**Hand-over after the visit: slab polisher for stone workshops**

The customer is a dealer who equips small granite and marble workshops. Their slabs are polished by hand-guided machines, which is slow and leaves uneven gloss. He wants a single-head bridge polisher that stands on concrete side walls, and will take 60 a year. It is a middle-priced product: it has to last, but buyers compare prices.

**Work**
- Slabs up to 3000 x 2000 mm and 2000 kg, mostly 12 to 100 mm thick, now and then a block of 250 mm.
- Slabs vary by up to 5 mm in height. The pressure must stay even.
- Disc speed about 500 rpm. The tool and everything that holds it must bear 2350 N of pressing force and 140 N m.
- Sweep across the slab at 7 m/min or more, and along it at 5 m/min or more, by itself, all shift.

**Site**
- Bay 6 x 6 m with 2.6 m of headroom. The crane lifts 2 t.
- 380 V three-phase, 10 kW. Air at 6 bar. Water at 4.5 bar, of which 6 m³/h must reach the stone.
- Everything gets wet, and the slurry is abrasive.
- A local builder does the concrete, to a builder's accuracy.

**Safety**
- People work beside it. Everything that drives or rolls must be out of reach.
- Electrics to IEC 60204-1. After an emergency stop the disc rests within 3 s. The tool must not drop when air fails.

**Our side**
- We are a steel fabricator with a machine shop. None of our mills takes work 4 m long.
- Batches are small, so there is no money for dedicated tooling beyond simple foundry patterns.

**Design reasoning**

## What the slab and the bay ask for

The disc has to reach all of a 3000 x 2000 slab inside a 6 m bay. Three loads size the machine:

- **Pressing:** 2350 N upward on the disc.
- **Turning:** 140 N m at the spindle.
- **Dragging:** a turning disc drags little sideways. If it catches on an edge I assume a friction of 0.4, so 0.4 x 2350 = 0.94 kN.

I estimate the bridge at 980 kg, the carriage with its head at 380 kg, and the sliding quill with spindle and disc at 80 kg.

## Main choices

| Question | Chosen | Alternative | Why the alternative loses |
|---|---|---|---|
| Long sweep | Bridge travels over a fixed table | Table travels under a fixed bridge | 3200 table + 3000 travel = 6.2 m, over the bay's 6 m |
| Keeping the bridge square | One motor and a cross shaft | A motor on each side | If one trips, the other skews a 4180 gauge on a 920 wheelbase |
| Pressing | Air cylinders on a quill | Motor and screw feed | It would have to chase every 5 mm of height; air keeps its force |
| What is pressed | The quill only | The whole head | The 56 kg motor, pulleys and housing would ride over each bump |
| 500 rpm | Motor beside the spindle, belts | Geared motor on top | It takes the place where water enters |
| Beam | Closed box | Same plates as an open section | About 265 times less torsional stiffness, warping ignored |

## A beam that does not twist

The spindle hangs 380 mm ahead of the beam's centre, so pressing twists the beam with 2350 x 0.38 = 893 N m. The box has 15 mm flanges, 8 mm webs and a height of 285. At mid-span it twists 0.05 mrad, which is 0.02 mm at the spindle. With I = 237 x 10⁶ mm⁴, carriage, head and quill (4.5 kN) bend it 4500 x 4180³ / 48EI = 0.14 mm.

No mill of ours takes the 4010 mm beam. It is welded, stress relieved and straightened, and its four narrow seats are then ground 0.5 deep.

The carriage slides on four oiled bronze pads. Pressing tries to tip it: 2350 x 480 / 260 = 4.3 kN on the two front rollers, with the carriage's weight ignored. Eight eccentric cam followers therefore hold it captive, four of them on the two sides of one guideway.

## Rails on a builder's wall

Each rail is a welded girder with a trough on top for track and rack. Anchor holes of 24 for M16 bolts let the rails shift 4 mm each way to set the gauge. Wheels on one side have flanges; those on the other are plain, so gauge errors do not jam the bridge. Roll-up bands close the troughs, and wipers on the trucks sweep them.

## Travel drives

Both axes use module 3 racks and 24-tooth pinions of 36 mm pitch radius.

- **Bridge:** 1.1 kW, 1:50. Force 7.4 N m x 50 x 0.65 / 0.036 = 6.7 kN, rated at 6.6. Needed: rolling 0.3 + drag 0.94 + acceleration 0.7 = 1.9 kN. Speed 1420/50 rpm x 226 mm = 6.4 m/min.
- **Carriage:** 0.75 kW, 1:40. Force 5.1 x 40 x 0.7 / 0.036 = 4.0 kN, rated at 3.9. Needed: sliding 0.7 + drag 0.94 + acceleration 0.2 = 1.8 kN. Speed 7.9 m/min.

To stay within 10 kW the inverters limit both motors' power. At full speed that leaves about 1.9 x 0.5 / 0.4 = 2.4 kN for the bridge and 1.8 x 0.6 / 0.5 = 2.2 kN for the carriage, still more than they need.

At 240 N m the 35 mm cross shaft sees 29 MPa before the keyways' notch effect. At the drive's 9.9 kN peak the teeth lift each truck with 9.9 x tan 20° / 2 = 1.8 kN. Hooks 2 mm under the troughs keep the pinions in mesh. A 6007 bearing next to the carriage pinion takes its tooth load.

## Thin slabs and thick blocks

The quill strokes 150 mm. With the head 20 mm up on its screw, new shoes travel from 151 to 1 mm above the table, which covers daily work. For a block the whole head is raised by hand, up to 168 mm more, on a Tr20 x 4 screw that locks itself, and two bolts clamp the slide. This is rare, so I spend no motor on it.

## Pressing and turning

Two cylinders of 50 bore give 2 x 1963 mm² x 0.6 MPa = 2356 N. The quill's own weight acts too, so the regulators are set with a load cell under the disc.

The 120 mm quill runs in two bronze bushes, each 100 long. With the quill down and the disc caught, the lower bush carries 4.8 kN, or 0.4 MPa.

A 7.5 kW motor drives through three wedge belts: 1450 / 2.8 = 518 rpm and about 132 N m continuous after losses, if the belts carry it. The driven pulley has its own bearings, so belt pull never bends the spindle, which slides through the hub on a spline. Two taper roller bearings at the foot take the thrust. Water enters on top and runs down the bore. A 15 mm rubber cushion lets the disc tilt on the stone.

## Pieces, materials and processes at 60 a year

| Pieces | Material | Process | What it asks of the shape |
|---|---|---|---|
| Beam, rails, trucks, carriage, head frame | S235 | Laser or saw, weld | Seats cut after welding; 2.5 mm of stock where milled |
| Tracks, guideways, roller strips | C45 | Sawn, ground | Plain bars, sunk screws |
| Racks, pinions | C45 | Milled, hobbed | Standard module |
| Spindle, spline hub | 42CrMo4 | Turned, splined, ground | Stepped diameters |
| Quill, wheels, axles | C45 | Turned, ground | Chrome on the quill |
| Spindle housing | Cast iron | Sand cast, bored | 1.5° draft from a parting through the axis |
| Pads, bushes, setting nut, gib strips | Phosphor bronze | Milled or turned | Replaceable |
| Belt case, cabinet, guards of shaft, pinion and rollers | DC01 | Laser, bent | 2 mm sheet |
| Walls, table | Reinforced concrete | Cast by the builder | Anchor sockets |

Motors, worm gearboxes, bearings, cylinders, chains, rail covers, controls and abrasives are bought.

## Cables, air and water

One chain beside the right rail feeds the bridge. Lines for the carriage pass inside the box beam to a second chain behind it. The cabinet rides on the bridge, which keeps the motor cables short. Water runs in a 19 mm bore hose at 5.9 m/s; about 9.5 m of it costs some 1.7 bar.

## Assembly and service

Concrete cures first, then rails are levelled and anchored. The bridge is lowered on complete with its trucks and shaft guards, and the hooks follow. Carriage, drive, pinion guard and head come next, then disc, chains, cabinet and panel. For new belts the water union, the case and the belt floor come off. Shoes are knocked out of their dovetails from the rim inward.

## Check against the brief

- **Slab 3000 x 2000:** met. The spindle travels 3340 and 2600 mm between buffers.
- **2000 kg on the table:** not shown yet. A full-size slab gives about 1.7 MPa of bending in the 100 mm table top, its own weight included. A compact 2 t block and the pressing give more, so the builder must size the reinforcement for them.
- **12 mm slabs:** met. With the head right down, shoes with 14 mm of wear reach 20 - 15 = 5 mm below the table's top, which leaves room for the builder's error. On legs 20 mm lower they would stop 15 mm above it. Shoes can grind a bare table this way, so the head stays 20 mm up on its screw except for thin slabs on worn shoes.
- **100 mm slabs and 250 mm blocks:** met. The highest clearance is 319 mm.
- **Even pressure over 5 mm:** doubtful. At 140 N m the sliding spline resists with 0.1 x 140 / 0.02 = 0.7 kN. If the disc catches, bush friction could reach 0.1 x 8.6 = 0.9 kN. A ball spline and bushes farther apart must be worked out, then tested.
- **500 rpm:** met, 518 rpm.
- **2350 N:** met as a load, with 2.2 kN on each front roller, or 4.1 if the disc catches, against a dynamic rating of some 9 kN. Full air pressure plus the quill's weight would give 3.1 kN, so the regulators must hold it back.
- **140 N m:** met as a load; the spindle's spline root sees 20 MPa, perhaps double at the notch, and 42CrMo4 yields in shear above 300. The motor sustains about 132 N m, but three plain SPA belts on a 100 mm pulley carry only some 2 kW each. Cogged belts or more grooves must be worked out.
- **Sweep:** speeds met, 7.9 and 6.4 m/min. Switches and movable dogs reverse both axes; a full shift is to be tested.
- **Bay and headroom:** met without the fence, about 4.9 x 5.2 m and 2.29 m high. With the cabinet door open the width is 5.8 m.
- **Crane:** met, the bridge is estimated at 980 kg.
- **10 kW:** not shown yet, the sum is too close. The spindle draws 1.73 x 380 x 15.4 x 0.85 = 8.6 kW. All three motors at full load would draw about 11 kW, so I set the inverters to let the bridge's motor draw 0.5 kW at most and the carriage's 0.6; they need about 0.4 and 0.5. That makes 8.6 + 1.1 = 9.7 kW. The 24 V supply adds 0.1 kW, which leaves only 0.2 for inverter losses and errors, so the whole draw must still be measured. If it is over, the spindle's load must be limited.
- **6 m³/h at 4.5 bar:** to be tested.
- **Wet and slurry:** to be tested in a trial shift.
- **Guarding:** met for the wheels, the bridge's pinions and the belts, by truck skirts 6 mm above the rail, belt case, skirt and floor. Met for the cross shaft, which would otherwise turn in the open at 28 rpm, and for the carriage's pinion and eight rollers, by guards of 2 mm sheet; those of the rollers end 2.5 mm from the tracks. Missed for the disc and the bridge's path, which stay open, so we must supply a fence whose gate stops the machine and stays locked until the disc rests. Its place in the 6 m bay has to be worked out, and it raises the price; no release without it. The model lacks the fence.
- **IEC 60204-1, disc at rest in 3 s:** to be tested; the DC brake is set for 2 s.
- **Air failure:** a pilot check valve on each cylinder's lower port must hold the quill. The model lacks these valves; to be tested once fitted.
- **Builder's accuracy:** met for gauge errors up to 4 mm at each rail. Height errors need shims or grout under the rails, which aren't drawn yet.
- **No 4 m milling:** met, the long seats are ground. A grinder for the 4 m beam and the 4.9 m tracks must still be found, or the work bought in.
- **Price, life and 60 a year:** not costed, and neither wear life nor shop hours are shown. All three must be worked out before release.

design.py (build123d, millimetres) builds the pieces and their assembly, and ends with product, the parts list, where each made piece names the folder of its shop programs. Part 1 of 7:

FILE: design.py
"""Single-head bridge polisher for stone slabs, on concrete walls."""

import math
from functools import cache

from build123d import *


RIGHT, LEFT, BACK, FRONT, UP, DOWN = (1, 0, 0), (-1, 0, 0), (0, 1, 0), (0, -1, 0), (0, 0, 1), (0, 0, -1)
SIDES = (1, -1)
PITCH = {4: 0.7, 5: 0.8, 6: 1, 8: 1.25, 10: 1.5, 12: 1.75, 16: 2, 20: 2.5}  # ISO metric coarse
CLEAR = {4: 4.5, 5: 5.5, 6: 6.6, 8: 9, 10: 11, 12: 13.5, 16: 17.5, 20: 22}  # ISO 273 medium
FINE = 1.5  # pitch of lock nuts, roller studs, rod ends and glands
SINK = 0.3  # countersunk heads lie this far under the face
FIT = 0.03  # slip fits: taken off the shaft
SEAT_PRESS = 0.025  # N7 seats of outer bearing rings; the journals of pressed inner rings are ground to k5
SEAT_SLIP = 0.02  # H7 seats of outer rings that float
EDGE_BREAK = 0.5  # cut edges that a hand meets are bevelled before painting
WELD_STOCK = 2.5  # seats on weldments are milled this deep, after stress relief


def row(pitch, count):
    """Evenly spaced places about zero."""
    return [(k - (count - 1) / 2) * pitch for k in range(count)]


def ring(d, count, start=45):
    """Evenly spaced places on a bolt circle."""
    return [(d / 2 * math.cos(a), d / 2 * math.sin(a)) for a in (math.radians(start + 360 * k / count) for k in range(count))]


def grid(xs, ys):
    return [(x, y) for x in xs for y in ys]


# Concrete. Walls and rails count from the rail's middle, with +x outward.
RAIL_X, WALL_L, WALL_H = 2090, 5000, 1150
WALL_SECTION = [(-50, 0), (260, 0), (150, 1130), (85, WALL_H), (-90, WALL_H), (-90, 995), (-50, 970)]
TABLE_W, TABLE_L, TABLE_T, TABLE_X, TABLE_FRONT = 2400, 3200, 100, 100, 150
LEG_T, LEG_H, LEG_X = 205, 445, 998  # worn shoes reach 5 below the table's top

# Rails: a welded girder with a trough on top for track and rack
RAIL_W, RAIL_END_T, FOOT_T, RAIL_WEB_T, RAIL_WEB_H, TROUGH_H, TROUGH_T = 140, 10, 12, 10, 118, 42, 8
RAIL_L = WALL_L - 2 * RAIL_END_T
TROUGH_Z = FOOT_T + RAIL_WEB_H
RAIL_H, FLOOR_Z = TROUGH_Z + TROUGH_H, TROUGH_Z + TROUGH_T
RIB_W, RIB_T, RIB_SNIPE, RIB_PITCH = 45, 8, 12, 760
RIB_Y, ANCHORS, ANCHOR_DEPTH = row(RIB_PITCH, 6), grid((-45, 45), row(RIB_PITCH, 7)), 60
ANCHOR_HOLE, ANCHOR_WASHER = 24, (40, 17, 6)  # DIN 7349; the rails shift 4 each way to set the gauge
TRACK_W, TRACK_H, TRACK_L, TRACK_Y = 30, 38, 4900, row(RIB_PITCH, 7)
TRACK_SINK, TAP_NOTCH, TROUGH_DRAINS = 1, (14, 10), row(4000, 2)
RACK_X, LANE_X = -39, 46  # the rack lies inboard of the track, 8 from the wall; the buffers lie outboard
RACK_Y, DRIVER_HOLE = row(RIB_PITCH / 2, 10), 18
BUFFER_D, BUFFER_H, BUFFER_STUD, STOP_W, STOP_H, STOP_T = 30, 30, 16, 30, 34, 20
RAIL_BAR_Y, RAIL_BAR_Z, RAIL_DOG_Y = 115, 142, (-1540, 1450)  # the dogs slide on a bar, and stand here for a slab of 3000
COVER_W, COVER_L, COVER_T, COVER_HOLES = 146, 3900, 0.3, row(100, 2)  # roll-up covers close the troughs on both sides of each truck
INLET_Z, ISOLATOR_Y, VALVE_Y, INLET_HOLES = 70, -20, 240, row(100, 2)  # isolator and water valve on the web
RAIL_EARTH = (60, 95)
ENTRIES, ENTRY_DEPTH = [(-42, y, 40) for y in row(44, 2)], 10  # M25 entries of the isolator
PLUG_D, PLUG_X, PLUG_Y = 80, 310, 100  # the mains plug lies outside the right wall

# Gearing: module 3, 20 degrees
MODULE, PINION_TEETH, BACKLASH, RACK_W, RACK_H = 3, 24, 0.15, 30, 30
TOOTH_PITCH, PINION_R, RACK_BODY = math.pi * MODULE, MODULE * PINION_TEETH / 2, RACK_H - 2.5 * MODULE
RAIL_RACK_TEETH, BEAM_RACK_TEETH, PINION_HUB_D, PINION_HUB_L = 381, 289, 54, 18
SHAFT_D, KEY_W, KEY_H, KEY_L, KEY_DEPTH = 35, 10, 8, 40, 5  # DIN 6885 A 10 x 8 x 40
KEY_ROOM, PINION_KEY_Z, SHAFT_PLAY = 0.3, KEY_L / 2 + 4, 0.05

# Bridge. Its pieces count from the middle of the beam's underside.
BEAM_Y, BEAM_Z, BRIDGE_RANGE = 2240, 1305, (-1610, 1730)
TRUCK_W, TRUCK_L, TRUCK_T = 170, 1220, 10
BEAM_L, BEAM_W, BEAM_H, FLANGE_T, WEB_T = 2 * RAIL_X - TRUCK_W, 300, 285, 15, 8
BAND_T, BAND_H, OVERHANG = 20, 55, 45
WEB_Y, WEB_H = BEAM_W / 2, BEAM_H - 2 * FLANGE_T
EDGE_Y, REAR_Y = WEB_Y + BAND_T, WEB_Y + OVERHANG
DIAPHRAGM_X, DIAPHRAGM_T, DUCT_D = row(560, 7), 8, 140
DUCT_X, DUCT_Z, DUCT_SLOT, TRIM_T = 220, BEAM_H / 2, (150, 64), 2  # cables run inside the beam
BEAM_BOLTS, TONGUE_L, TONGUE_H, TONGUE_T = [(1948, 100), (1948, 190)], 110, 160, 25
TONGUE_Z = sum(z for _, z in BEAM_BOLTS) / 2
GUIDE_W, GUIDE_H, GUIDE_X, GUIDE_CAP = 40, 30, row(550, 8), (20, 4)
# The welded beam is stress relieved and straightened to 0.3. No mill takes its length, so its four seats are ground
SEAT_W, SEAT_DEPTH = GUIDE_W + 4, 0.5
GUIDE_SINK = GUIDE_CAP[0] / 2 - 1.12 * 8
GUIDE_Y, GUIDE_TOP = (GUIDE_W / 2 - EDGE_Y, 100), BEAM_H - SEAT_DEPTH + GUIDE_H
STRIP_W, STRIP_T, STRIP_L, STRIP_X, STRIP_OFF = 40, 10, 3240, row(440, 8), 9  # under the flanges
STRIP_Y = (STRIP_W / 2 + 2 - EDGE_Y, REAR_Y - STRIP_W / 2)
BEAM_RACK_X, BEAM_RACK_BACK = row(500, 6), 11
BAR_L, BAR_H, BAR_T, BAR_Z, BAR_X, BAR_GAP, BAR_SPACER_H = 3770, 25, 6, 145, row(615, 7), 7, 12
DOG_L, DOG_H, DOG_T, DOG_GROOVE, DOG_X, DOG_HOLES = 102, 64, 15, 5.5, (-1640, 1612), grid(row(80, 2), row(46, 2))
DOG_JAW_H, DOG_JAW_T, DOG_PLAY, DOG_SINK = 24, 6, 0.4, 1.5

# Trucks
TRUCK_LOW, TRUCK_TOP, TRUCK_SHOULDER, TRUCK_KNEE, TRUCK_SKIRT = 50, 200, 275, 310, -15
TRUCK_END_Y, TRUCK_INSIDE, DECK_T, TRUCK_LID_T = TRUCK_L / 2 - TRUCK_T, TRUCK_W - 2 * TRUCK_T, 4, 8
DECK_LINE = [(-TRUCK_END_Y, TRUCK_TOP - DECK_T), (-TRUCK_KNEE, TRUCK_TOP - DECK_T), (DECK_T - EDGE_Y, TRUCK_SHOULDER - DECK_T), (DECK_T - EDGE_Y, GUIDE_TOP - TRUCK_LID_T)]
TRACK_TOP = WALL_H + FLOOR_Z + TRACK_H - BEAM_Z
WHEEL_D, WHEEL_W, WHEEL_Y, WHEEL_FLANGE_D, WHEEL_PLAY = 130, 44, 460, 146, 0.5
WHEEL_Z, WHEEL_BEARING = TRACK_TOP + WHEEL_D / 2, (25, 52, 15)  # 6205
AXLE_SPACER_L = (TRUCK_INSIDE - WHEEL_W) / 2 - 0.2
AXLE_OUT, AXLE_SLOT, AXLE_SPACER_D, KEEPER = 12, 5, 33, (60, 22, 5)  # keeper plate in a slot of the axle
KEEPER_HOLES, KEEPER_Z = row(38, 2), WHEEL_BEARING[0] / 2 - AXLE_SLOT + KEEPER[1] / 2
ROLL_CORE, ROLL_ROOM, ROLL_Y = 40, 64, 566  # spring rollers of the rail covers, and the room for each with its whole band wound on
ROLL_Z = TRACK_TOP + ROLL_ROOM / 2
STRIKER_BACK, STRIKER_W, STRIKER_LOW, STRIKER_RIB_T = 70, 40, -13, 25  # reaches over the roller into the trough and meets the buffer
HOLD_Y, HOLD_W, HOLD_T, HOLD_TOE, HOLD_GAP, HOLD_HOLES = (380, -215), 25, 25, 28, 2, (40, 75)  # hooks under the troughs hold the bridge down
NIP_REACH, NIP_GAP = 150, 6  # the trucks' skirts keep fingers from wheels, pinion and rack
NIP_Z = WALL_H + RAIL_H - BEAM_Z + NIP_GAP
WIPER_W, WIPER_T, WIPER_STRIP_H, WIPER_Z, WIPER_HOLES = 150, 3, 18, 58, row(110, 2)
PLATE_W, PLATE_H, PLATE_T, PLATE_Z, PLATE_HOLES = 100, 84, 1, 133, grid(row(88, 2), row(72, 2))
TRUCK_SWITCH_Y, TRUCK_SWITCH_Z, SWITCH, SWITCH_HOLES, SWITCH_OFF = (300, 332), 67, (34, 29, 84), row(24, 2), 4.5
SWITCH_HEAD, SWITCH_PAD = (20, 28), (6, 62, 60)  # the head passes 5 to 6 mm from the dogs
SWITCH_PAD_Y, TRUCK_SWITCH_X = sum(TRUCK_SWITCH_Y) / 2, (TRUCK_W + SWITCH[0]) / 2 + SWITCH_PAD[0]

# Bridge drive: size 90 worm gearbox behind the beam
BOX_90 = dict(half=103, worm_side=135, width=130, centres=90, nose=130)
MOTOR_90 = dict(d=174, length=308, flange=140, shaft=24, box=(98, 134, 90))  # IEC 90S with brake
BRIDGE_RATIO, BOX_FOOT, BOX_FOOT_T, BOX_HOLES, STUB_X = 50, (240, 160), 14, grid(row(200, 2), (85, 150)), 135
SHAFT_Y, SHAFT_Z = EDGE_Y + BOX_90["half"], WALL_H + FLOOR_Z + RACK_H - MODULE + PINION_R - BEAM_Z
SHAFT_START, SHAFT_END, COUPLING_D, COUPLING_L, COUPLING_SCREWS = STUB_X + 2, RAIL_X + RACK_X + RACK_W / 2, 65, 120, row(60, 2)
SHAFT_L = SHAFT_END - SHAFT_START
SHAFT_KEYS = (KEY_L / 2 + 10, SHAFT_L - PINION_KEY_Z)
PILLOW_X, PILLOW_H, PILLOW_HOLES, PILLOW_SLOT, PILLOW_FOOT, ARM = 1000, 47.6, row(127, 2), (20, 17), (167, 48, 18), (60, 215, 20)  # UCP207
PILLOW_WASHER = (30, 13, 6)  # DIN 7349; it bridges the slot
UNIT_SIDE, UNIT_T, UNIT_HOLES, PINION_HOLE = 117, 16, grid(row(92, 2), row(92, 2)), 82  # UCF207
UNIT_PAD, UNIT_PAD_T = 120, 15

# Carriage. Its pieces count from the beam's underside too, at the carriage's middle.
CARRIAGE_X, CARRIAGE_TRAVEL, CARRIAGE_W = 115, 2600, 640
APRON_Y, APRON_T, APRON_LOW, APRON_TOP, COLUMN_W, COLUMN_TOP, COLUMN_GAP = -205, 25, -10, 362, 390, 642, 260
APRON_BACK, APRON_MID = APRON_Y + APRON_T, APRON_Y + APRON_T / 2
APRON_SEAT_W, APRON_CLAMPS = 55, grid(row(200, 2), (30, 280))  # these holes hold the plate on the mill
PAD, PAD_X, PAD_HOLES, PAD_WEAR, OIL_X, OIL_HOLE = (100, GUIDE_W, 10), 190, row(60, 2), 2, 174, 4.2  # bronze wear pads
SADDLE_Z, SADDLE_T, SADDLE_BACK, SADDLE_BAY = GUIDE_TOP + PAD[2] - WELD_STOCK, 25, 320, 112
SADDLE_TOP, SADDLE_CLAMPS = SADDLE_Z + SADDLE_T, grid(row(440, 2), (-70, 180))
WAY_WIPER, WAY_WIPER_HOLES = (54, 38), row(30, 2)  # at both ends of the saddle
CHEEK_T, CHEEK_L = 12, 200
ROLLER_D, ROLLER_W, ROLLER_STUD, ROLLER_THREAD, ROLLER_X = 35, 18, 32.5, 17, 267  # KRE35 cam followers
ROLLER_SEAT, ROLLER_COLLAR, ROLLER_THROW, ROLLER_PRELOAD = 20, 14, 1, 0.02  # an eccentric collar sets each one 1 either way
SIDE_ROLLER_Y = [GUIDE_Y[1] + s * ((GUIDE_W + ROLLER_D) / 2 - ROLLER_PRELOAD) for s in SIDES]  # on both sides of one ground bar
HOOK_H, HOOK_DEPTH, HOOK_X = 47, -EDGE_Y - APRON_Y, (-305, -110, 110, 305)
HOOK_GROOVE = (36, HOOK_DEPTH - SADDLE_T)  # for the rollers' nuts
STRIP_Z = (SEAT_DEPTH, BEAM_H - FLANGE_T + SEAT_DEPTH)
FRONT_ROLLER_Z, REAR_ROLLER_Z = (z - STRIP_T - ROLLER_D / 2 for z in STRIP_Z)
LUG, LUG_HOLES = (70, SADDLE_T, 103), row(44, 2)
LUG_Y = REAR_Y + 1 + LUG[1] / 2
BEAM_STOP = (60, 80, 50)
BEAM_STOP_X, BEAM_STOP_Z = CARRIAGE_TRAVEL / 2 + ROLLER_X + LUG[0] / 2 + BUFFER_H, 238
CARRIAGE_SWITCH_Z, PUMP_AT, PUMP_HOLES = 225, (275, -40), row(90, 2)
LIMIT_AT, LIMIT_D, LIMIT_L, LIMIT_GAP, LIMIT_TRIP, LIMIT_CAM = (-280, -40), 18, 70, 5, CARRIAGE_TRAVEL / 2 - 25, (60, 20, 15)  # overtravel switch and its welded cams
MANIFOLD_AT, JUNCTION_AT, SMALL_BOX, SMALL_BOX_HOLES = (105, 270), (215, 270), (64, 60, 45), row(50, 2)
CAP_FRONT, CAP_BACK, CAP_T, CAP_X = -232, -162, 25, (-180, -152, 152, 180)
CAP_TOP = COLUMN_TOP + CAP_T
GUARD_W, GUARD_DEPTH, GUARD_T, GUARD_LOW_H, GUARD_GAP, GUARD_HIGH_H = 276, 110, 4, 66, 4, 145
GUARD_LINE = [(s * (GUARD_W - GUARD_T) / 2, y) for s, y in ((-1, GUARD_DEPTH), (-1, GUARD_T / 2), (1, GUARD_T / 2), (1, GUARD_DEPTH))]
POST, POST_X, POST_HOLES = (30, 10, 213), 106, (163, 203)
SHIELD, SHIELD_T = [(0, 0), (8, 0), (32, 250), (0, 250)], 10

# Carriage drive: size 63 worm gearbox on the saddle, hidden by the column
BOX_63 = dict(half=72, worm_side=102, width=103, centres=63, nose=95)
MOTOR_80 = dict(d=150, length=237, flange=120, shaft=19, box=(78, 118, 168))  # IEC 80
CARRIAGE_RATIO, DRIVE_X, DRIVE_Y = 40, -47, REAR_Y - MODULE + PINION_R
BOX_DROP, BOX_FLANGE, BOX_FLANGE_T, BOX_RECESS, BOX_CIRCLE, BOX_BORE, BOX_HUB = 82, 142, 10, (115, 6), 150, 25, 112  # output flange FA
RISER, RISER_BOLTS, RISER_HOLE = (220, 150, 25), [(-92, -50), (92, -50), (92, 50)], 15
DRIVE_Z, PINION_Z = SADDLE_TOP + RISER[2] + BOX_DROP, BEAM_H + PAD_WEAR + 3
DRIVE_SHOULDER, DRIVE_KEY, END_WASHER = DRIVE_Z - BOX_HUB / 2 - PINION_Z, (8, 7, 50, 4), (45, 5)
DRIVE_BEARING, DRIVE_SHIM, DRIVE_COLLAR_D, CARRIER_D = (35, 62, 14), (45, 35.1, 2), 42, 78  # a 6007 right over the pinion takes the tooth load
DRIVE_BEARING_Z = RACK_W + PINION_HUB_L + DRIVE_SHIM[2]

# Guards of bent sheet for the cross shaft, the carriage's pinion and its rollers
NIP_SHEET = 2
SHAFT_GUARD, SHAFT_GUARD_LINE = (68, 1955), [(WEB_Y + 2, -1), (361, -1), (361, 87), (WEB_Y + 2, 87)]  # from gearbox to flange unit, open toward the beam
SHAFT_GUARD_X, SHAFT_GUARD_L = sum(SHAFT_GUARD) / 2, SHAFT_GUARD[1] - SHAFT_GUARD[0]
SHAFT_GUARD_HOLES, SHAFT_GUARD_SCREW_Y, SHAFT_GUARD_DRAIN_Y = row(440, 5), 160, 345
SHAFT_GUARD_CUTS = [(60, 124, 198, 60), (60, 75, 370, 40), (PILLOW_X - 30, PILLOW_X + 30, 358.5, 60), (1920, 1960, 168, 60)]  # clear the gearbox's foot, its motor on the way in, the pillow block and the beam bolts
PINION_GUARD_W, PINION_GUARD_LINE, PINION_GUARD_HOLES = 90, [(72, -1), (44, -1), (44, -50), (-30, -50)], grid(row(70, 2), (60,))
ROLLER_GUARD_W, ROLLER_GUARD_LINE, ROLLER_GUARD_HOLES = 30, [(-34, 1), (-21, 1), (-21, 22.5), (21, 22.5), (21, 1), (34, 1)], row(59, 2)

# Head. Its pieces count from the spindle's axis at the underside of the floor plate.
SPINDLE_Y, HEAD_Z, STROKE = -380, 340, 150
SLIDE_PLAY, GIB_T, GIB_LIP_T, HEAD_T, TONGUE_X = 0.05, 20, 10, 25, 142  # the head plate's milled edges run between two ground lips on each side
GIB_Y = APRON_Y + WELD_STOCK - GIB_LIP_T - GIB_T / 2
HEAD_FACE, HEAD_BACK = (GIB_Y - SPINDLE_Y + y for y in (-HEAD_T / 2, HEAD_T / 2))
HEAD_W, HEAD_LOW, HEAD_TOP = 320, -400, COLUMN_TOP - HEAD_Z
GIB_L, GIB_W, GIB_LIP_W, GIB_X, GIB_Z, OILER_AT = 650, 29, 49, 177, [90 + 105 * k for k in range(6)], (186, 35)
APRON_SEAT_X = (COLUMN_W - GIB_LIP_W) / 2
GIB_STRIP_T, GIB_SET_Z, GIB_LOCK_Z, DOG_POINT = 5, (62, 247, 457, 587), (142, 352), (5.5, 4)  # set screws take up the play and square the spindle, two bolts lock the slide
POINT_PLAY = 0.4  # all four dog points enter the strip, though gib and strip are drilled apart
BELT_WINDOW, HOSE_NOTCH = (236, 170, 243), (46, 94, 38)  # the belts go in over the spindle pulley
CASE_W, CASE_FRONT, CASE_BACK, CASE_CORNER, CASE_T, CASE_LOW, CASE_TOP = 320, -159, 132, 35, 2, 3, 235
CASE_LINE = [(s * x, y) for s in (-1, 1) for x, y in [((CASE_W - CASE_T) / 2, CASE_BACK), ((CASE_W - CASE_T) / 2, CASE_FRONT + CASE_T / 2 + CASE_CORNER), ((CASE_W - CASE_T) / 2 - CASE_CORNER, CASE_FRONT + CASE_T / 2)][::-s]]
CASE_SCREW_Y, CASE_SCREW_Z, CASE_HOLE = (-80, 90), 11, 80
FLOOR_T, FLOOR_NECK, REGISTER_D, REGISTER_H, HOUSING_CIRCLE = 20, 270, 150, 8, 176
HOUSING_SEAT, SEAT_CORNER, CARTRIDGE_SEAT = 198, 12, 208  # the floor plate is FLOOR_T thick between them
DRAINS, SHELF_CLAMPS = grid(row(190, 2), row(220, 2)), grid(row(120, 2), row(284, 2))  # these holes also hold the plates on the mill
GUSSET_X, GUSSET_T, GUSSET = 122, 10, [(HEAD_FACE, 0), (-60, 0), (-60, 20), (125, 136), (HEAD_FACE, 136)]
SHELF_T, SHELF_NECK, SHELF_W, SHELF_BACK, SHELF_HOLE, BELT_TAKE_UP = 20, 250, 320, 520, 130, 45
SKIRT_T, SKIRT_LINE = 3, [(120, HEAD_BACK + 1), (120, 310), (58, 447), (0, 447)]  # two halves round the belts, under the shelf
BELT_FLOOR_T, BELT_POST, BELT_POST_AT = 2, 12, (112, 360)  # closes the skirt below
SHELF_TOP, MOTOR_Y = CASE_TOP + SHELF_T, 350
MOTOR_132 = dict(d=216, length=390, flange=300, shaft=38, box=(88, 168, 68))
MOTOR_SPIGOT, MOTOR_CIRCLE, MOTOR_HOLE, MOTOR_FLANGE_T, MOTOR_SHAFT_L, SPIGOT_PLAY, SPIGOT_DEPTH = 230, 265, 14.5, 14, 80, 0.4, 5  # IEC 132 B5
JACK_Z, HEAD_STOP_X, HEAD_BUFFER_H = SHELF_TOP + MOTOR_FLANGE_T / 2, 150, 40  # a jack screw pushes the motor back
SETTING = HEAD_Z + CASE_TOP - SADDLE_TOP - HEAD_BUFFER_H  # the head is raised by hand only for stone that is thicker than the quill's stroke, and lowered its last 20 only for thin slabs on worn shoes
LEAD_AT, LEAD_D, LEAD_PITCH, LEAD_L, LEAD_FOOT, LEAD_WASHER = (-95, 192), 20, 4, 274, (16, 32), (44, 3)  # a Tr20 x 4 stem stands on the motor shelf
NUT_D, NUT_HEX, NUT_H, NUT_THREAD, NUT_CLIP = 30, 36, 230, 45, (28.6, 1.5)  # its nut turns in the cap and takes a ratchet above the guard

# Quill and spindle
HOUSING_D, HOUSING_LOW, BLOCK_W, BLOCK_H, DRAFT = 160, -412, 184, 75, 1.5
QUILL_D, QUILL_PLAY, QUILL_LOW, QUILL_TOP, QUILL_BORE = 120, 0.15, -416, -11, 80  # the bushes are honed to 0.06 of play on the chrome after pressing
BUSH_D, BUSH_L, BUSH_Z, BUSH_PRESS, BUSH_LAND, SCRAPER_H = 135, 100, (-402, -260), 0.09, 126, 8  # the quill fills both bushes at full stroke
BUSH_TOP = BUSH_Z[1] + BUSH_L
VENT_D, VENT_Z, NIPPLE_Z, NIPPLE_WAY = 10, -25, (BUSH_Z[0] + BUSH_TOP) / 2, ring(2, 1, 135)[0]
CYLINDER_X, CYLINDER_Z, CYLINDER_CAP, CYLINDER_CAP_H, CYLINDER_L, CYLINDER_BORE, CYLINDER_PIN = 115, -404, 62, 27, 304, 50, 331
HANGER_W, HANGER_T, CLEVIS_GAP = 30, 18, 20  # the hanger is raw plate and welded in place, so it has play in the cylinder's clevis
YOKE_T, YOKE_D, YOKE_EAR, NOSE_D, NOSE_T, NOSE_CIRCLE = 24, 146, 64, 146, 18, 105
YOKE_Z, ROD_THREAD, ROD_HOLE = QUILL_LOW - YOKE_T, 32, 16.5  # ISO 15552 rod end, M16 x 1.5
NOSE_Z = YOKE_Z - NOSE_T
TAPER, TAPER_CONE, TAPER_CUP, TAPER_Z, TAPER_SPACER = (50, 90, 21.75), 20, 17, -405, 40  # 30210
ABUTMENT_D, ABUTMENT_L = 58, 5  # the spindle's shoulder and a ring under the nut bear on the cones and clear their cages
SHIM, CUP_SEAT = (89.7, 80, 1), 20  # the shim is picked for 0.03 of end float; only the upper cup is pressed
GALLERY_WAY, GALLERY_R, GALLERY_D, GALLERY_GROOVE = ring(2, 1, 120)[0], 51, 5.5, (100, 12)  # grease goes from the nose to the room between the cups
GALLERY = [v * GALLERY_R for v in GALLERY_WAY]
SHOULDER_Z, TAPER_TOP = TAPER_Z + TAPER[2] - TAPER_CONE, TAPER_Z + 2 * TAPER[2] + TAPER_SPACER
LOCK_Z = TAPER_TOP - TAPER[2] + TAPER_CONE + ABUTMENT_L
GALLERY_Z = (TAPER_Z + TAPER_TOP) / 2
TOP_BEARING, TOP_BEARING_Z, CIRCLIP = (45, 85, 19), -34, (42.5, 1.75)  # 6209 and DIN 471
SEAL, WATER_BORE, LANCE_D, LANCE_BORE, LANCE_LOW = (60, 80, 8), 20, 22, 16, 42
SLINGER, NECK_RING, NECK_RING_SEAT = (90, 45.2, 2), (27, 3), (33.2, 1.4)
SLINGER_Z = NOSE_Z - 1 - SLINGER[2]
SPLINE_MODULE, SPLINE_TEETH, SPLINE_LOW, SPLINE_TOP, SPLINE_PLAY, SPLINE_BACKLASH = 2, 20, 9, 215, 0.15, 0.1
FLANGE_D, FLANGE_H, FLANGE_HUB_D, FLANGE_HUB_H, FLANGE_BORE, FLANGE_RECESS, TOOL_CIRCLE = 130, 35, 62, 36, 45, (70, 18), 92
FLANGE_Z, FLANGE_KEY = SLINGER_Z - FLANGE_HUB_H - FLANGE_H, (12, 8, 40, 5)  # a small key, as spindle and hub are hollow
NECK_D, NECK_L, NECK_TOP, NECK_FOOT, NECK_SPIGOT, NECK_CIRCLE, NECK_BORE = 65, 173, (120, 10), (88, 20), (40, 6), 64, 24
COUPLER_D, COUPLER_T, CUSHION_T = 160, 15, 15
COUPLER_SCREWS, DRIVE_PINS, PIN_D, PIN_HOLE, PIN_THREAD = ring(NECK_CIRCLE, 6, 0), ring(124, 6, 30), 16, 16.5, 18  # ISO 7379 shoulder screws drive the disc
DISC_D, DISC_T, DISC_HOLE, SHOES, SHOE_R, HOLDER_T = 296, 20, 90, 6, (92, 130), 10
SHOE, SHOE_T, DOVETAIL = [(74, 25), (146, 19)], 26, 76  # radius and half width of a wedge shoe's ends; it is knocked in from the middle, and spinning tightens it
PLUNGERS, PLUNGER_L = ring(SHOE[0][0] + SHOE[1][0], SHOES, 180 / SHOES), 19  # a sprung ball presses on each shoe's back, and keeps it in while the disc stands
NECK_Z = FLANGE_Z - NECK_L
DISC_Z = NECK_Z - COUPLER_T - CUSHION_T - DISC_T

# Belt drive, inside the case
HUB_BEARING, HUB_LOW, HUB_COLLAR_D, HUB_BEARING_Z, HUB_SPLINE_L, HUB_THREAD = (65, 100, 18), 14, 74, (25, 145), 100, 48  # 6013
CARTRIDGE_D, CARTRIDGE_FLANGE, CARTRIDGE_FLANGE_T, CARTRIDGE_LAND, HUB_FLOAT = 124, 204, 14, 92, 0.2
BIG_PULLEY_D, SMALL_PULLEY_D, PULLEY_W, PULLEY_TOP, GROOVES, GROOVE_DEPTH = 280, 100, 50, 227, row(15, 3), 14
BELT_DATUM, BELT_H, BELT_OVER, BIG_GROOVE, SMALL_GROOVE = 11, 10, 2.8, 38, 34  # section SPA, ISO 4183 grooves
PULLEY_Z, PULLEY_BORE, PULLEY_HUB_D, PULLEY_RIM_D, PULLEY_WEB = HUB_BEARING_Z[1] + HUB_BEARING[2], 64, 100, 240, 14
SMALL_HUB_D, SMALL_HUB_L, SKIRT_H = 70, 24, CASE_TOP - BELT_WINDOW[1] - BELT_FLOOR_T
LANCE_HEAD, LANCE_NECK, LANCE_WAY_R = (74, 10), (54, 12), 19  # a nipple in the neck greases the spline
UNION_THREAD, UNION_PITCH, UNION_INLET_Z, UNION_AIM = 26.44, 1.814, 284, 24  # G3/4

# Cable chains and their trays
CHAIN_W, CHAIN_H, CHAIN_LINK, CHAIN_CHEEK, CHAIN_HOLES, CHAIN_END, CHAIN_BRACKET = 100, 38, 50, 6, row(60, 2), 25, 40
TRAY_W, TRAY_H, TRAY_T = 110, 30, 3
RAIL_CHAIN_X, RAIL_CHAIN_R, RAIL_CHAIN_BEND, RAIL_CHAIN_FIXED, RAIL_CHAIN_MOVING = 165, 135, -1500, -420, -560
RAIL_TRAY, RAIL_ARM, RAIL_ARM_Y = (-2450, -410), (150, 60, 8), (-2200, -1300, -520)
RAIL_CHAIN_Z = RAIL_ARM[2] + TRAY_T + CHAIN_H / 2
TRUCK_ARM = (130, 50, 10)
BEAM_CHAIN_Y, BEAM_CHAIN_R, BEAM_CHAIN_BEND, BEAM_CHAIN_FIXED, BEAM_CHAIN_MOVING = 430, 100, -960, -320, -267
CHAIN_ARM, CHAIN_ARM_HOLES = (50, 240, 10), (260, 300)
BEAM_CHAIN_Z = SADDLE_TOP + CHAIN_ARM[2] + CHAIN_H / 2 - 2 * BEAM_CHAIN_R
BEAM_TRAY, BEAM_ARM_X, BEAM_ARM_LEG, BEAM_ARM_T = (-1790, -310), (-1720, -1150, -470), 50, 5
BEAM_TRAY_Z, BEAM_ARM_L = BEAM_CHAIN_Z - CHAIN_H / 2 - TRAY_T, BEAM_CHAIN_Y + TRAY_W / 2 - WEB_Y

# Cabinet. Its pieces count from the middle of its lower inboard edge.
CABINET, CABINET_AT, SHEET_T = (150, 1100, 485), (2195, 110, 285), 2
CABINET_LINE = [(x, z) for z, xs in ((SHEET_T / 2, (CABINET[0], SHEET_T / 2)), (CABINET[2] - SHEET_T / 2, (SHEET_T / 2, CABINET[0]))) for x in xs]
BRACKET, BRACKET_T, BRACKET_Y, BRACKET_X = [(-20, -165), (-5, -165), (7, -95), (135, -25), (135, 0), (-20, 0)], 20, (-390, 310), (20, 122)
BATTEN, BATTEN_HOLES, BATTEN_Y = (8, 25, 460), row(180, 3), 480
OPENING, BACKPLATE = (CABINET[1] - 2 * SHEET_T, CABINET[2] - 2 * SHEET_T), (4, 1000, 405)
FRAME_W, FRAME_X, DOOR_SEAL, SEAL_INSET = 30, 133, (15, 21), 12  # the door lies under the roof and squeezes a foam seal from 21 to 15
DOOR_GAP, DOOR_FLANGE, DOOR_SWING, HINGE_D, HINGE_L, HINGE_Z = 3, 15, 120, 12, 60, row(300, 2)
DOOR, HINGE_AT = [size - 2 * DOOR_GAP for size in OPENING], (CABINET[0] + HINGE_D / 2, CABINET[1] / 2 + 1)
LOCK_D, LOCK_INSET, CAM, CAM_RAMP = 22, 52, (35, 18, 4), (11, 6.5)  # quarter-turn locks; a wing on each cam draws the door in
LOCKS = [(0, OPENING[1] / 2 - LOCK_INSET, UP), (0, LOCK_INSET - OPENING[1] / 2, DOWN), (LOCK_INSET - OPENING[0] / 2, 0, FRONT)]
BACKPLATE_X = SHEET_T + BATTEN[0] + BACKPLATE[0]
FAN_AT, FAN_SIDE, FAN_HOLES = (76, 381), 80, grid(row(71.5, 2), row(71.5, 2))
MAT_T, OUTLET_AT, OUTLET_CUT, OUTLET_SIDE = 10, (68, 110), 92, 110  # filters at the fan and the outlet
DIN_L, DIN_Y, DIN_Z, DIN_HOLES = 740, -90, (150, 330), row(700, 2)  # EN 60715 top-hat rail
EARTH_AT, DOOR_EARTH, FRAME_EARTH, EARTH_WASHER = (-420, 90), (470, 165), (70, BRACKET_Y[0]), (11, 6.4, 0.7)
INVERTER, INVERTER_Y, INVERTER_Z, INVERTER_HOLES = (120, 72, 145), (350, 432), 310, row(160, 2)
BIG_GLANDS, SMALL_GLANDS = [(43, -310), (61, -260), (42, -106), (42, -60)], [(80, -120), (115, -130), (60, 194), (60, 226)]

# Control panel. Its pieces count from the middle of its back, on the wall's front face.
PANEL, PANEL_AT, PANEL_BACK_T = (376, 120, 244), (2306, 0, 1252), 6
GASKET_T, GASKET_SQUEEZE = 2, 0.4
PANEL_JOINT = -PANEL_BACK_T - GASKET_T + GASKET_SQUEEZE
PANEL_FRONT = PANEL_JOINT - PANEL[1]
PANEL_LINE = [(y, s * (PANEL[2] - SHEET_T) / 2) for s, ys in ((-1, (PANEL_JOINT, PANEL_FRONT + SHEET_T / 2)), (1, (PANEL_FRONT + SHEET_T / 2, PANEL_JOINT))) for y in ys]
WING, PANEL_BOLTS = (-334, -100, 72), grid((-270, -205), (-80, 0))
PANEL_BATTEN, PANEL_BATTEN_HOLES, PANEL_DUCT, PANEL_DUCT_D = (340, 6, 20), row(140, 2), (-114, -62), 50
PANEL_BATTEN_Z = PANEL[2] / 2 - SHEET_T - PANEL_BATTEN[2] / 2
BUTTON_HOLE, SELECTORS, SPEED_KNOB, STOP_BUTTON = 22.3, [(-135, z) for z in (12, -34, -80)], (-45, -80), (149, 59)
GREEN_BUTTONS, RED_BUTTON, LAMP_AT, LAMP_D, KEY_SWITCH = [(45, -24), (124, -24), (124, -85)], (45, -85), (85, 30), 8, (-70, -69)
DISPLAYS, DISPLAY_CUT, HOSE_HOLE, HOSE_HOLE_D, PANEL_STRIP_AT = [(-43, 39), (-43, -18)], (45, 26), (-35, -40), 40, (0, -64)
FILTER_AT, REGULATORS, AIR_VALVE_AT, AIR_HOLES = (-312, 25), [(-262, 45), (-214, 45)], (-243, -40), row(30, 2)


# Features that many pieces share


def facing(points, way):
    """Places at the points, each with its z along way."""
    return [Location(Plane(origin=p, z_dir=way)) for p in points]


def drill(d, points, way, depth):
    """Plain holes into the face that looks along way."""
    with Locations(*facing(points, way)):
        Cylinder(d / 2, depth, align=(Align.CENTER, Align.CENTER, Align.MAX), mode=Mode.SUBTRACT)


def drill_blind(d, points, way, depth):
    """Blind holes that end in the drill's point."""
    drill(d, points, way, depth)
    with Locations(*[p * Pos(0, 0, -depth) for p in facing(points, way)]):
        Cone(0, d / 2, 0.3 * d, align=(Align.CENTER, Align.CENTER, Align.MAX), mode=Mode.SUBTRACT)


def tap_blind(m, points, way, depth, pitch=None):
    """Blind tapped holes, with the tap drill three pitches deeper."""
    pitch = pitch or PITCH[m]
    drill(m, points, way, depth)
    drill_blind(m - pitch, points, way, depth + 3 * pitch)


def countersink(m, points, way, depth, sink=SINK):
    """Clearance holes for ISO 10642 screws."""
    mouth = 1.12 * m + sink
    drill(CLEAR[m], points, way, depth)
    with Locations(*facing(points, way)):
        Cone(0, mouth, mouth, align=(Align.CENTER, Align.CENTER, Align.MAX), mode=Mode.SUBTRACT)


def block(xs, ys, zs, mode=Mode.ADD):
    """A box between two values on each axis."""
    with Locations(tuple(sum(v) / 2 for v in (xs, ys, zs))):
        Box(*(abs(v[1] - v[0]) for v in (xs, ys, zs)), mode=mode)


def boss(d, points, way, height):
    """Round bosses that stand on the points."""
    with Locations(*facing(points, way)):
        Cylinder(d / 2, height, align=(Align.CENTER, Align.CENTER, Align.MIN))


def break_outline(piece, *ways):
    """Bevels the cut outline of the outermost faces that look along the ways."""
    faces = [piece.faces().sort_by(Axis((0, 0, 0), way))[-1] for way in ways]
    chamfer([edge for face in faces for edge in face.outer_wire().edges()], EDGE_BREAK)


def about(size):
    return -size / 2, size / 2


def half_section(outside, inside=(), edge=0.5):
    """The sketch to revolve. Each side is the first z and then (diameter, z where it ends); outer corners are chamfered."""

    def side(steps):
        starts = [steps[0], *(z for _, z in steps[1:])]
        return [p for (d, z1), z0 in zip(steps[1:], starts) for p in (Vector(d / 2, z0), Vector(d / 2, z1))]

    corners = side(outside) + (side(inside) if inside else [Vector(0, outside[0]), Vector(0, outside[-1][1])])[::-1]
    points = []
    for a, b, c in zip(corners[-1:] + corners, corners, corners[1:] + corners[:1]):
        size = min(edge, 0.45 * (a - b).length, 0.45 * (c - b).length)
        broken = (b - a).cross(c - b).Z > 0 and b.X > 0 and size >= 0.2
        points += [b + (a - b).normalized() * size, b + (c - b).normalized() * size] if broken else [b]
    return Face(Wire.make_polygon([(p.X, 0, p.Y) for p in points]))


def hexagon(across, z):
    return Face(Wire.make_polygon([(x, y, z) for x, y in ring(across / math.cos(math.pi / 6), 6, 0)]))


def folded(plane, line, t):
    """The section of a sheet along a centre line, bent at an inner radius of one thickness."""
    with BuildSketch(plane, mode=Mode.PRIVATE) as section:
        with BuildLine():
            FilletPolyline(*line, radius=1.5 * t)
        trace(line_width=t)
    return section.sketch


def involute(module, count, backlash, z, grow=0.0, root=None):
    """The outline of spur teeth at 20 degrees, with a tooth on +x."""
    pitch, angle = module * count / 2, math.radians(20)
    base, tip, root = pitch * math.cos(angle), pitch + module + grow, root or pitch - 1.25 * module

    def half(r):
        roll = math.acos(min(base / r, 1))
        return (math.pi * module / 2 - backlash) / 2 / pitch + math.tan(angle) - angle - math.tan(roll) + roll

    edges = []
    for k in range(count):
        def at(r, a):
            return Vector(r, 0, z).rotate(Axis.Z, 360 * k / count + math.degrees(a))

        for s in SIDES:
            edges += [Edge.make_line(at(root, s * half(base)), at(base, s * half(base))), Edge.make_three_point_arc(*(at(r, s * half(r)) for r in (base, pitch, tip)))]
        edges.append(Edge.make_three_point_arc(at(tip, -half(tip)), at(tip, 0), at(tip, half(tip))))
        edges.append(Edge.make_three_point_arc(at(root, half(base)), at(root, math.pi / count), at(root, 2 * math.pi / count - half(base))))
    return Face(Wire(edges))


def rack_outline(count):
    """The toothed top of a rack along x, with a gap in the middle."""
    slope, gap, end = math.tan(math.radians(20)), (TOOTH_PITCH / 2 + BACKLASH) / 2, count * TOOTH_PITCH / 2
    mouth, floor, low = gap + MODULE * slope, gap - 1.25 * MODULE * slope, RACK_H - 2.25 * MODULE
    teeth = [p for x in row(TOOTH_PITCH, count) for p in ((x - mouth, RACK_H), (x - floor, low), (x + floor, low), (x + mouth, RACK_H))]
    return Face(Wire.make_polygon([(x, -RACK_W / 2, z) for x, z in [(end, RACK_H), (end, RACK_BODY), (-end, RACK_BODY), (-end, RACK_H), *teeth]]))


def key_seat(key, d, z):
    """A closed DIN 6885 keyway on the +x side of a shaft along z. key: width, height, length, depth."""
    with BuildSketch(Plane(origin=(d / 2 - key[3], 0, z), x_dir=UP, z_dir=RIGHT), mode=Mode.PRIVATE) as slot:
        SlotOverall(key[2], key[0])
    extrude(slot.sketch, amount=key[1], dir=RIGHT, mode=Mode.SUBTRACT)


def keyway_reach(key, d):
    return d / 2 - key[3] + key[1] + KEY_ROOM


def keyway(key, d, zs):
    """A broached DIN 6885 keyway on the +x side of a bore."""
    block((0, keyway_reach(key, d)), about(key[0]), zs, Mode.SUBTRACT)


def vee(angle, depth):
    """The corners of a belt or its groove, outward from the pitch line and across."""
    return [(r, s * (BELT_DATUM / 2 + r * math.tan(math.radians(angle / 2)))) for r, s in ((BELT_OVER, -1), (BELT_OVER, 1), (BELT_OVER - depth, 1), (BELT_OVER - depth, -1))]


def belt_grooves(pitch_d, angle, middle):
    """The section of the V grooves round a pulley."""
    return [Face(Wire.make_polygon([(pitch_d / 2 + r, 0, middle + at + z) for r, z in vee(angle, GROOVE_DEPTH)])) for at in GROOVES]


SHAFT_KEY = (KEY_W, KEY_H, KEY_L, KEY_DEPTH)


# Rails


def make_rail_foot():
    with BuildPart() as foot:
        with BuildSketch():
            Rectangle(RAIL_W, RAIL_L)
        extrude(amount=FOOT_T)
        drill(ANCHOR_HOLE, [(x, y, FOOT_T) for x, y in ANCHORS], UP, FOOT_T)
        drill(DRIVER_HOLE, [(RACK_X, y, FOOT_T) for y in RACK_Y], UP, FOOT_T)  # lets a driver reach the rack screws
    return foot.part


def make_rail_web():
    with BuildPart() as web:
        with BuildSketch(Plane.YZ):
            Rectangle(RAIL_L, RAIL_WEB_H, align=(Align.CENTER, Align.MIN))
            with Locations(*[(y, RAIL_WEB_H) for y in TRACK_Y]):
                RectangleRounded(TAP_NOTCH[0], 2 * TAP_NOTCH[1], 3, mode=Mode.SUBTRACT)  # room for the tap under each track screw
        extrude(amount=RAIL_WEB_T / 2, both=True)
        drill(6, [(RAIL_WEB_T / 2, y + dy, INLET_Z - FOOT_T) for y, dy in grid((ISOLATOR_Y, VALVE_Y), INLET_HOLES)], RIGHT, RAIL_WEB_T)
        drill(6, [(RAIL_WEB_T / 2, RAIL_EARTH[0], RAIL_EARTH[1] - FOOT_T)], RIGHT, RAIL_WEB_T)
    return web.part


def make_rail_trough():
    with BuildPart() as trough:
        with BuildSketch(Plane.XZ):
            Rectangle(RAIL_W, TROUGH_H, align=(Align.CENTER, Align.MIN))
            with Locations((0, TROUGH_T)):
                Rectangle(RAIL_W - 2 * TROUGH_T, TROUGH_H, align=(Align.CENTER, Align.MIN), mode=Mode.SUBTRACT)
        extrude(amount=RAIL_L / 2, both=True)
        drill(8, [(0, y, TROUGH_T) for y in TRACK_Y], UP, TROUGH_T)
        drill(CLEAR[8], [(RACK_X, y, TROUGH_T) for y in RACK_Y], UP, TROUGH_T)
        drill(CLEAR[8], [(x, y, TROUGH_T) for x, y in grid((RACK_X, LANE_X), TROUGH_DRAINS)], UP, TROUGH_T)
        drill(6, [(RAIL_W / 2, RAIL_BAR_Y + y, RAIL_BAR_Z - TROUGH_Z) for y in BAR_X], RIGHT, TROUGH_T)
    return trough.part


def make_rail_rib():
    with BuildPart() as rib:
        with BuildSketch(Plane.XZ) as outline:
            Rectangle(RIB_W, RAIL_WEB_H, align=Align.MIN)
            chamfer(outline.vertices().group_by(Axis.X)[0], RIB_SNIPE)  # clears the web's welds
        extrude(amount=RIB_T / 2, both=True)
    return rib.part


def make_rail_end():
    with BuildPart() as end:
        with BuildSketch(Plane.XZ):
            Rectangle(RAIL_W, RAIL_H, align=(Align.CENTER, Align.MIN))
        extrude(amount=RAIL_END_T / 2, both=True)
        tap_blind(4, [(x, 0, RAIL_H) for x in COVER_HOLES], UP, 9)
    return end.part


def make_panel_rail_end():
    with BuildPart() as end:
        add(make_rail_end())
        drill(8, [(PANEL_AT[0] - RAIL_X + x, -RAIL_END_T / 2, PANEL_AT[2] - WALL_H + z) for x, z in PANEL_BOLTS], FRONT, RAIL_END_T)
    return end.part


def make_track():
    with BuildPart() as track:
        with BuildSketch():
            Rectangle(TRACK_W, TRACK_L)
        extrude(amount=TRACK_H)
        countersink(8, [(0, y, TRACK_H) for y in TRACK_Y], UP, TRACK_H, TRACK_SINK)
    return track.part


def make_rail_rack():
    with BuildPart() as rack:
        Box(RAIL_RACK_TEETH * TOOTH_PITCH, RACK_W, RACK_BODY, align=(Align.CENTER, Align.CENTER, Align.MIN))
        tap_blind(8, [(y, 0, 0) for y in RACK_Y], DOWN, 14)
        extrude(rack_outline(RAIL_RACK_TEETH), amount=RACK_W, dir=BACK)
    return rack.part


def make_rail_stop():
    with BuildPart() as stop:
        with BuildSketch(Plane.XZ):
            Rectangle(STOP_W, STOP_H)
        extrude(amount=STOP_T / 2, both=True)
        drill(8, [(0, STOP_T / 2, 0)], BACK, STOP_T)
    return stop.part


def make_rail_arm():
    with BuildPart() as arm:
        Box(*RAIL_ARM, align=(Align.MIN, Align.CENTER, Align.MIN))
    return arm.part


def tray(length, hole):
    """A channel along x from zero; the chain's fixed end is screwed to its far end."""
    with BuildPart() as channel:
        with BuildSketch(Plane.YZ):
            Rectangle(TRAY_W, TRAY_H, align=(Align.CENTER, Align.MIN))
            with Locations((0, TRAY_T)):
                Rectangle(TRAY_W - 2 * TRAY_T, TRAY_H, align=(Align.CENTER, Align.MIN), mode=Mode.SUBTRACT)
        extrude(amount=length)
        break_outline(channel, RIGHT, LEFT)
        drill(CLEAR[6], [(hole, y, TRAY_T) for y in CHAIN_HOLES], UP, TRAY_T)
    return channel.part


def make_rail_tray():
    return tray(RAIL_TRAY[1] - RAIL_TRAY[0], RAIL_CHAIN_FIXED - CHAIN_END - RAIL_TRAY[0])


# Beam


def beam_flange(back):
    with BuildPart() as flange:
        block(about(BEAM_L), (-EDGE_Y, back), (0, FLANGE_T))
    return flange.part


GUIDE_SEATS = [(about(BEAM_L), (y - SEAT_W / 2, y + SEAT_W / 2), (FLANGE_T - SEAT_DEPTH, FLANGE_T)) for y in GUIDE_Y]
STRIP_SEATS = [(about(STRIP_L + 12), (y - SEAT_W / 2, y + SEAT_W / 2), (0, SEAT_DEPTH)) for y in STRIP_Y]


def make_beam_bottom():
    with BuildPart() as flange:
        add(beam_flange(EDGE_Y))
        block(*STRIP_SEATS[0], Mode.SUBTRACT)
        drill(6, [(x, STRIP_Y[0] + STRIP_OFF, 0) for x in STRIP_X], DOWN, FLANGE_T)
        drill(6, [(s * (SHAFT_GUARD_X + x), SHAFT_GUARD_SCREW_Y, 0) for s, x in grid(SIDES, SHAFT_GUARD_HOLES)], DOWN, FLANGE_T)
    return flange.part


def make_beam_top():
    with BuildPart() as flange:
        add(beam_flange(REAR_Y))
        chamfer(flange.edges().filter_by(Axis.X).group_by(Axis.Y)[-1], EDGE_BREAK)  # the overhang; band and guideway cover the front edges
        for seat in (*GUIDE_SEATS, STRIP_SEATS[1]):
            block(*seat, Mode.SUBTRACT)
        drill(8, [(x, y, FLANGE_T) for x, y in grid(GUIDE_X, GUIDE_Y)], UP, FLANGE_T)
        drill(6, [(x, STRIP_Y[1] - STRIP_OFF, FLANGE_T) for x in STRIP_X], UP, FLANGE_T)
        drill(6, [(DRIVE_X + x, REAR_Y - RACK_H + BEAM_RACK_BACK, FLANGE_T) for x in BEAM_RACK_X], UP, FLANGE_T)
    return flange.part


def beam_web():
    with BuildPart() as web:
        with BuildSketch(Plane.XZ):
            with Locations((0, FLANGE_T)):
                Rectangle(BEAM_L, WEB_H, align=(Align.CENTER, Align.MIN))
        extrude(amount=WEB_T / 2, both=True)
        drill(CLEAR[20], [(s * x, WEB_T / 2, z) for s in SIDES for x, z in BEAM_BOLTS], BACK, WEB_T)
    return web.part


def make_front_web():
    with BuildPart() as web:
        add(beam_web())
        drill(6, [(x, -WEB_T / 2, BAR_Z) for x in BAR_X], FRONT, WEB_T)
    return web.part


def make_rear_web():
    with BuildPart() as web:
        add(beam_web())
        with BuildSketch(Plane.XZ):
            with Locations((-DUCT_X, DUCT_Z), (DUCT_X, DUCT_Z)):
                SlotOverall(*DUCT_SLOT)
        extrude(amount=WEB_T, both=True, mode=Mode.SUBTRACT)
    return web.part


def make_diaphragm():
    with BuildPart() as plate:
        with BuildSketch(Plane.YZ) as outline:
            Rectangle(BEAM_W - 2 * WEB_T, WEB_H)
            chamfer(outline.vertices(), RIB_SNIPE)
            Circle(DUCT_D / 2, mode=Mode.SUBTRACT)
        extrude(amount=DIAPHRAGM_T / 2, both=True)
    return plate.part


def make_beam_band():
    with BuildPart() as band:
        Box(BEAM_L, BAND_T, BAND_H)
    return band.part


def make_gearbox_pad():
    with BuildPart() as pad:
        with BuildSketch(Plane.XZ):
            Rectangle(*BOX_FOOT, align=(Align.CENTER, Align.MIN))
        extrude(amount=-BAND_T)
        drill(12, [(x, BAND_T, z - FLANGE_T) for x, z in BOX_HOLES], BACK, BAND_T)
    return pad.part


def make_bearing_arm():
    with BuildPart() as arm:
        Box(*ARM, align=(Align.CENTER, Align.MIN, Align.MIN))
        drill(12, [(0, SHAFT_Y - WEB_Y + y, 0) for y in PILLOW_HOLES], DOWN, ARM[2])
    return arm.part


def make_tray_arm():
    with BuildPart() as arm:
        with BuildSketch(Plane.XZ):
            Rectangle(BEAM_ARM_LEG, BEAM_ARM_T, align=(Align.MIN, Align.MAX))
            Rectangle(BEAM_ARM_T, BEAM_ARM_LEG, align=(Align.MIN, Align.MAX))
        extrude(amount=-BEAM_ARM_L)
    return arm.part


def make_beam_tray():
    return tray(BEAM_TRAY[1] - BEAM_TRAY[0], BEAM_CHAIN_FIXED - CHAIN_END - BEAM_TRAY[0])

def make_beam_stop():
    with BuildPart() as stop:
        Box(*BEAM_STOP, align=(Align.CENTER, Align.MIN, Align.MAX))
        for s in SIDES:  # one piece serves either end
            tap_blind(8, [(s * BEAM_STOP[0] / 2, LUG_Y - WEB_Y, BEAM_STOP_Z - BEAM_H + FLANGE_T)], (s, 0, 0), BUFFER_STUD + 2)
    return stop.part


def make_limit_cam():
    with BuildPart() as cam:
        Box(*LIMIT_CAM, align=(Align.CENTER, Align.CENTER, Align.MIN))
    return cam.part


def make_guideway():
    with BuildPart() as guide:
        Box(BEAM_L, GUIDE_W, GUIDE_H, align=(Align.CENTER, Align.CENTER, Align.MIN))
        drill(GUIDE_CAP[0], [(x, 0, GUIDE_H) for x in GUIDE_X], UP, GUIDE_CAP[1])  # flush caps keep grit out of the pads' way
        countersink(8, [(x, 0, GUIDE_H - GUIDE_CAP[1]) for x in GUIDE_X], UP, GUIDE_H, GUIDE_SINK)
    return guide.part


def make_roller_strip():
    with BuildPart() as strip:
        Box(STRIP_L, STRIP_W, STRIP_T, align=(Align.CENTER, Align.CENTER, Align.MAX))
        countersink(6, [(x, STRIP_OFF, -STRIP_T) for x in STRIP_X], DOWN, STRIP_T)
    return strip.part


def make_beam_rack():
    with BuildPart() as rack:
        Box(BEAM_RACK_TEETH * TOOTH_PITCH, RACK_W, RACK_BODY, align=(Align.CENTER, Align.CENTER, Align.MIN))
        countersink(6, [(x, -RACK_W / 2, BEAM_RACK_BACK) for x in BEAM_RACK_X], FRONT, RACK_W)
        extrude(rack_outline(BEAM_RACK_TEETH), amount=RACK_W, dir=BACK)
    return rack.part


def make_dog_bar():
    with BuildPart() as bar:
        Box(BAR_L, BAR_T, BAR_H, align=(Align.CENTER, Align.MAX, Align.CENTER))
        countersink(6, [(x, -BAR_T, 0) for x in BAR_X], FRONT, BAR_T)
    return bar.part


def make_dog_bar_spacer():
    with BuildPart() as spacer:
        Box(BAR_L, BAR_GAP, BAR_SPACER_H, align=(Align.CENTER, Align.MAX, Align.CENTER))
        drill(CLEAR[6], [(x, 0, 0) for x in BAR_X], BACK, BAR_GAP)
    return spacer.part


def make_dog():
    with BuildPart() as dog:
        with BuildSketch():
            RectangleRounded(DOG_L, DOG_H, 5)
        extrude(amount=DOG_T)
        block(about(DOG_L), about(BAR_H + DOG_PLAY), (0, DOG_GROOVE), Mode.SUBTRACT)  # shallower than the bar, so the jaws squeeze it
        countersink(6, [(x, y, DOG_T) for x, y in DOG_HOLES], UP, DOG_T, DOG_SINK)
    return dog.part


def make_dog_jaw():
    with BuildPart() as jaw:
        with BuildSketch():
            with Locations((0, DOG_H / 2)):
                Rectangle(DOG_L, DOG_JAW_H, align=(Align.CENTER, Align.MAX))
        extrude(amount=-DOG_JAW_T)
        drill(6, [(x, y, 0) for x, y in DOG_HOLES if y > 0], UP, DOG_JAW_T)
    return jaw.part


# Trucks


def truck_side(skirt=()):
    top = [(TRUCK_L / 2, NIP_Z), (TRUCK_L / 2, TRUCK_LOW), (TRUCK_END_Y, TRUCK_LOW), (TRUCK_END_Y, TRUCK_TOP), (TRUCK_KNEE, TRUCK_TOP), (EDGE_Y, TRUCK_SHOULDER), (EDGE_Y, GUIDE_TOP)]
    with BuildPart() as side:
        with BuildSketch(Plane.YZ):
            Polygon(*top, *[(-y, z) for y, z in top[::-1]], *skirt, align=None)
            with Locations((0, DUCT_Z)):
                SlotOverall(*DUCT_SLOT, mode=Mode.SUBTRACT)
        extrude(amount=TRUCK_T / 2, both=True)
        break_outline(side, RIGHT, LEFT)
        drill(WHEEL_BEARING[0], [(TRUCK_T / 2, s * WHEEL_Y, WHEEL_Z) for s in SIDES], RIGHT, TRUCK_T)
        drill(CLEAR[6], [(TRUCK_T / 2, s * ROLL_Y, ROLL_Z) for s in SIDES], RIGHT, TRUCK_T)
    return side.part
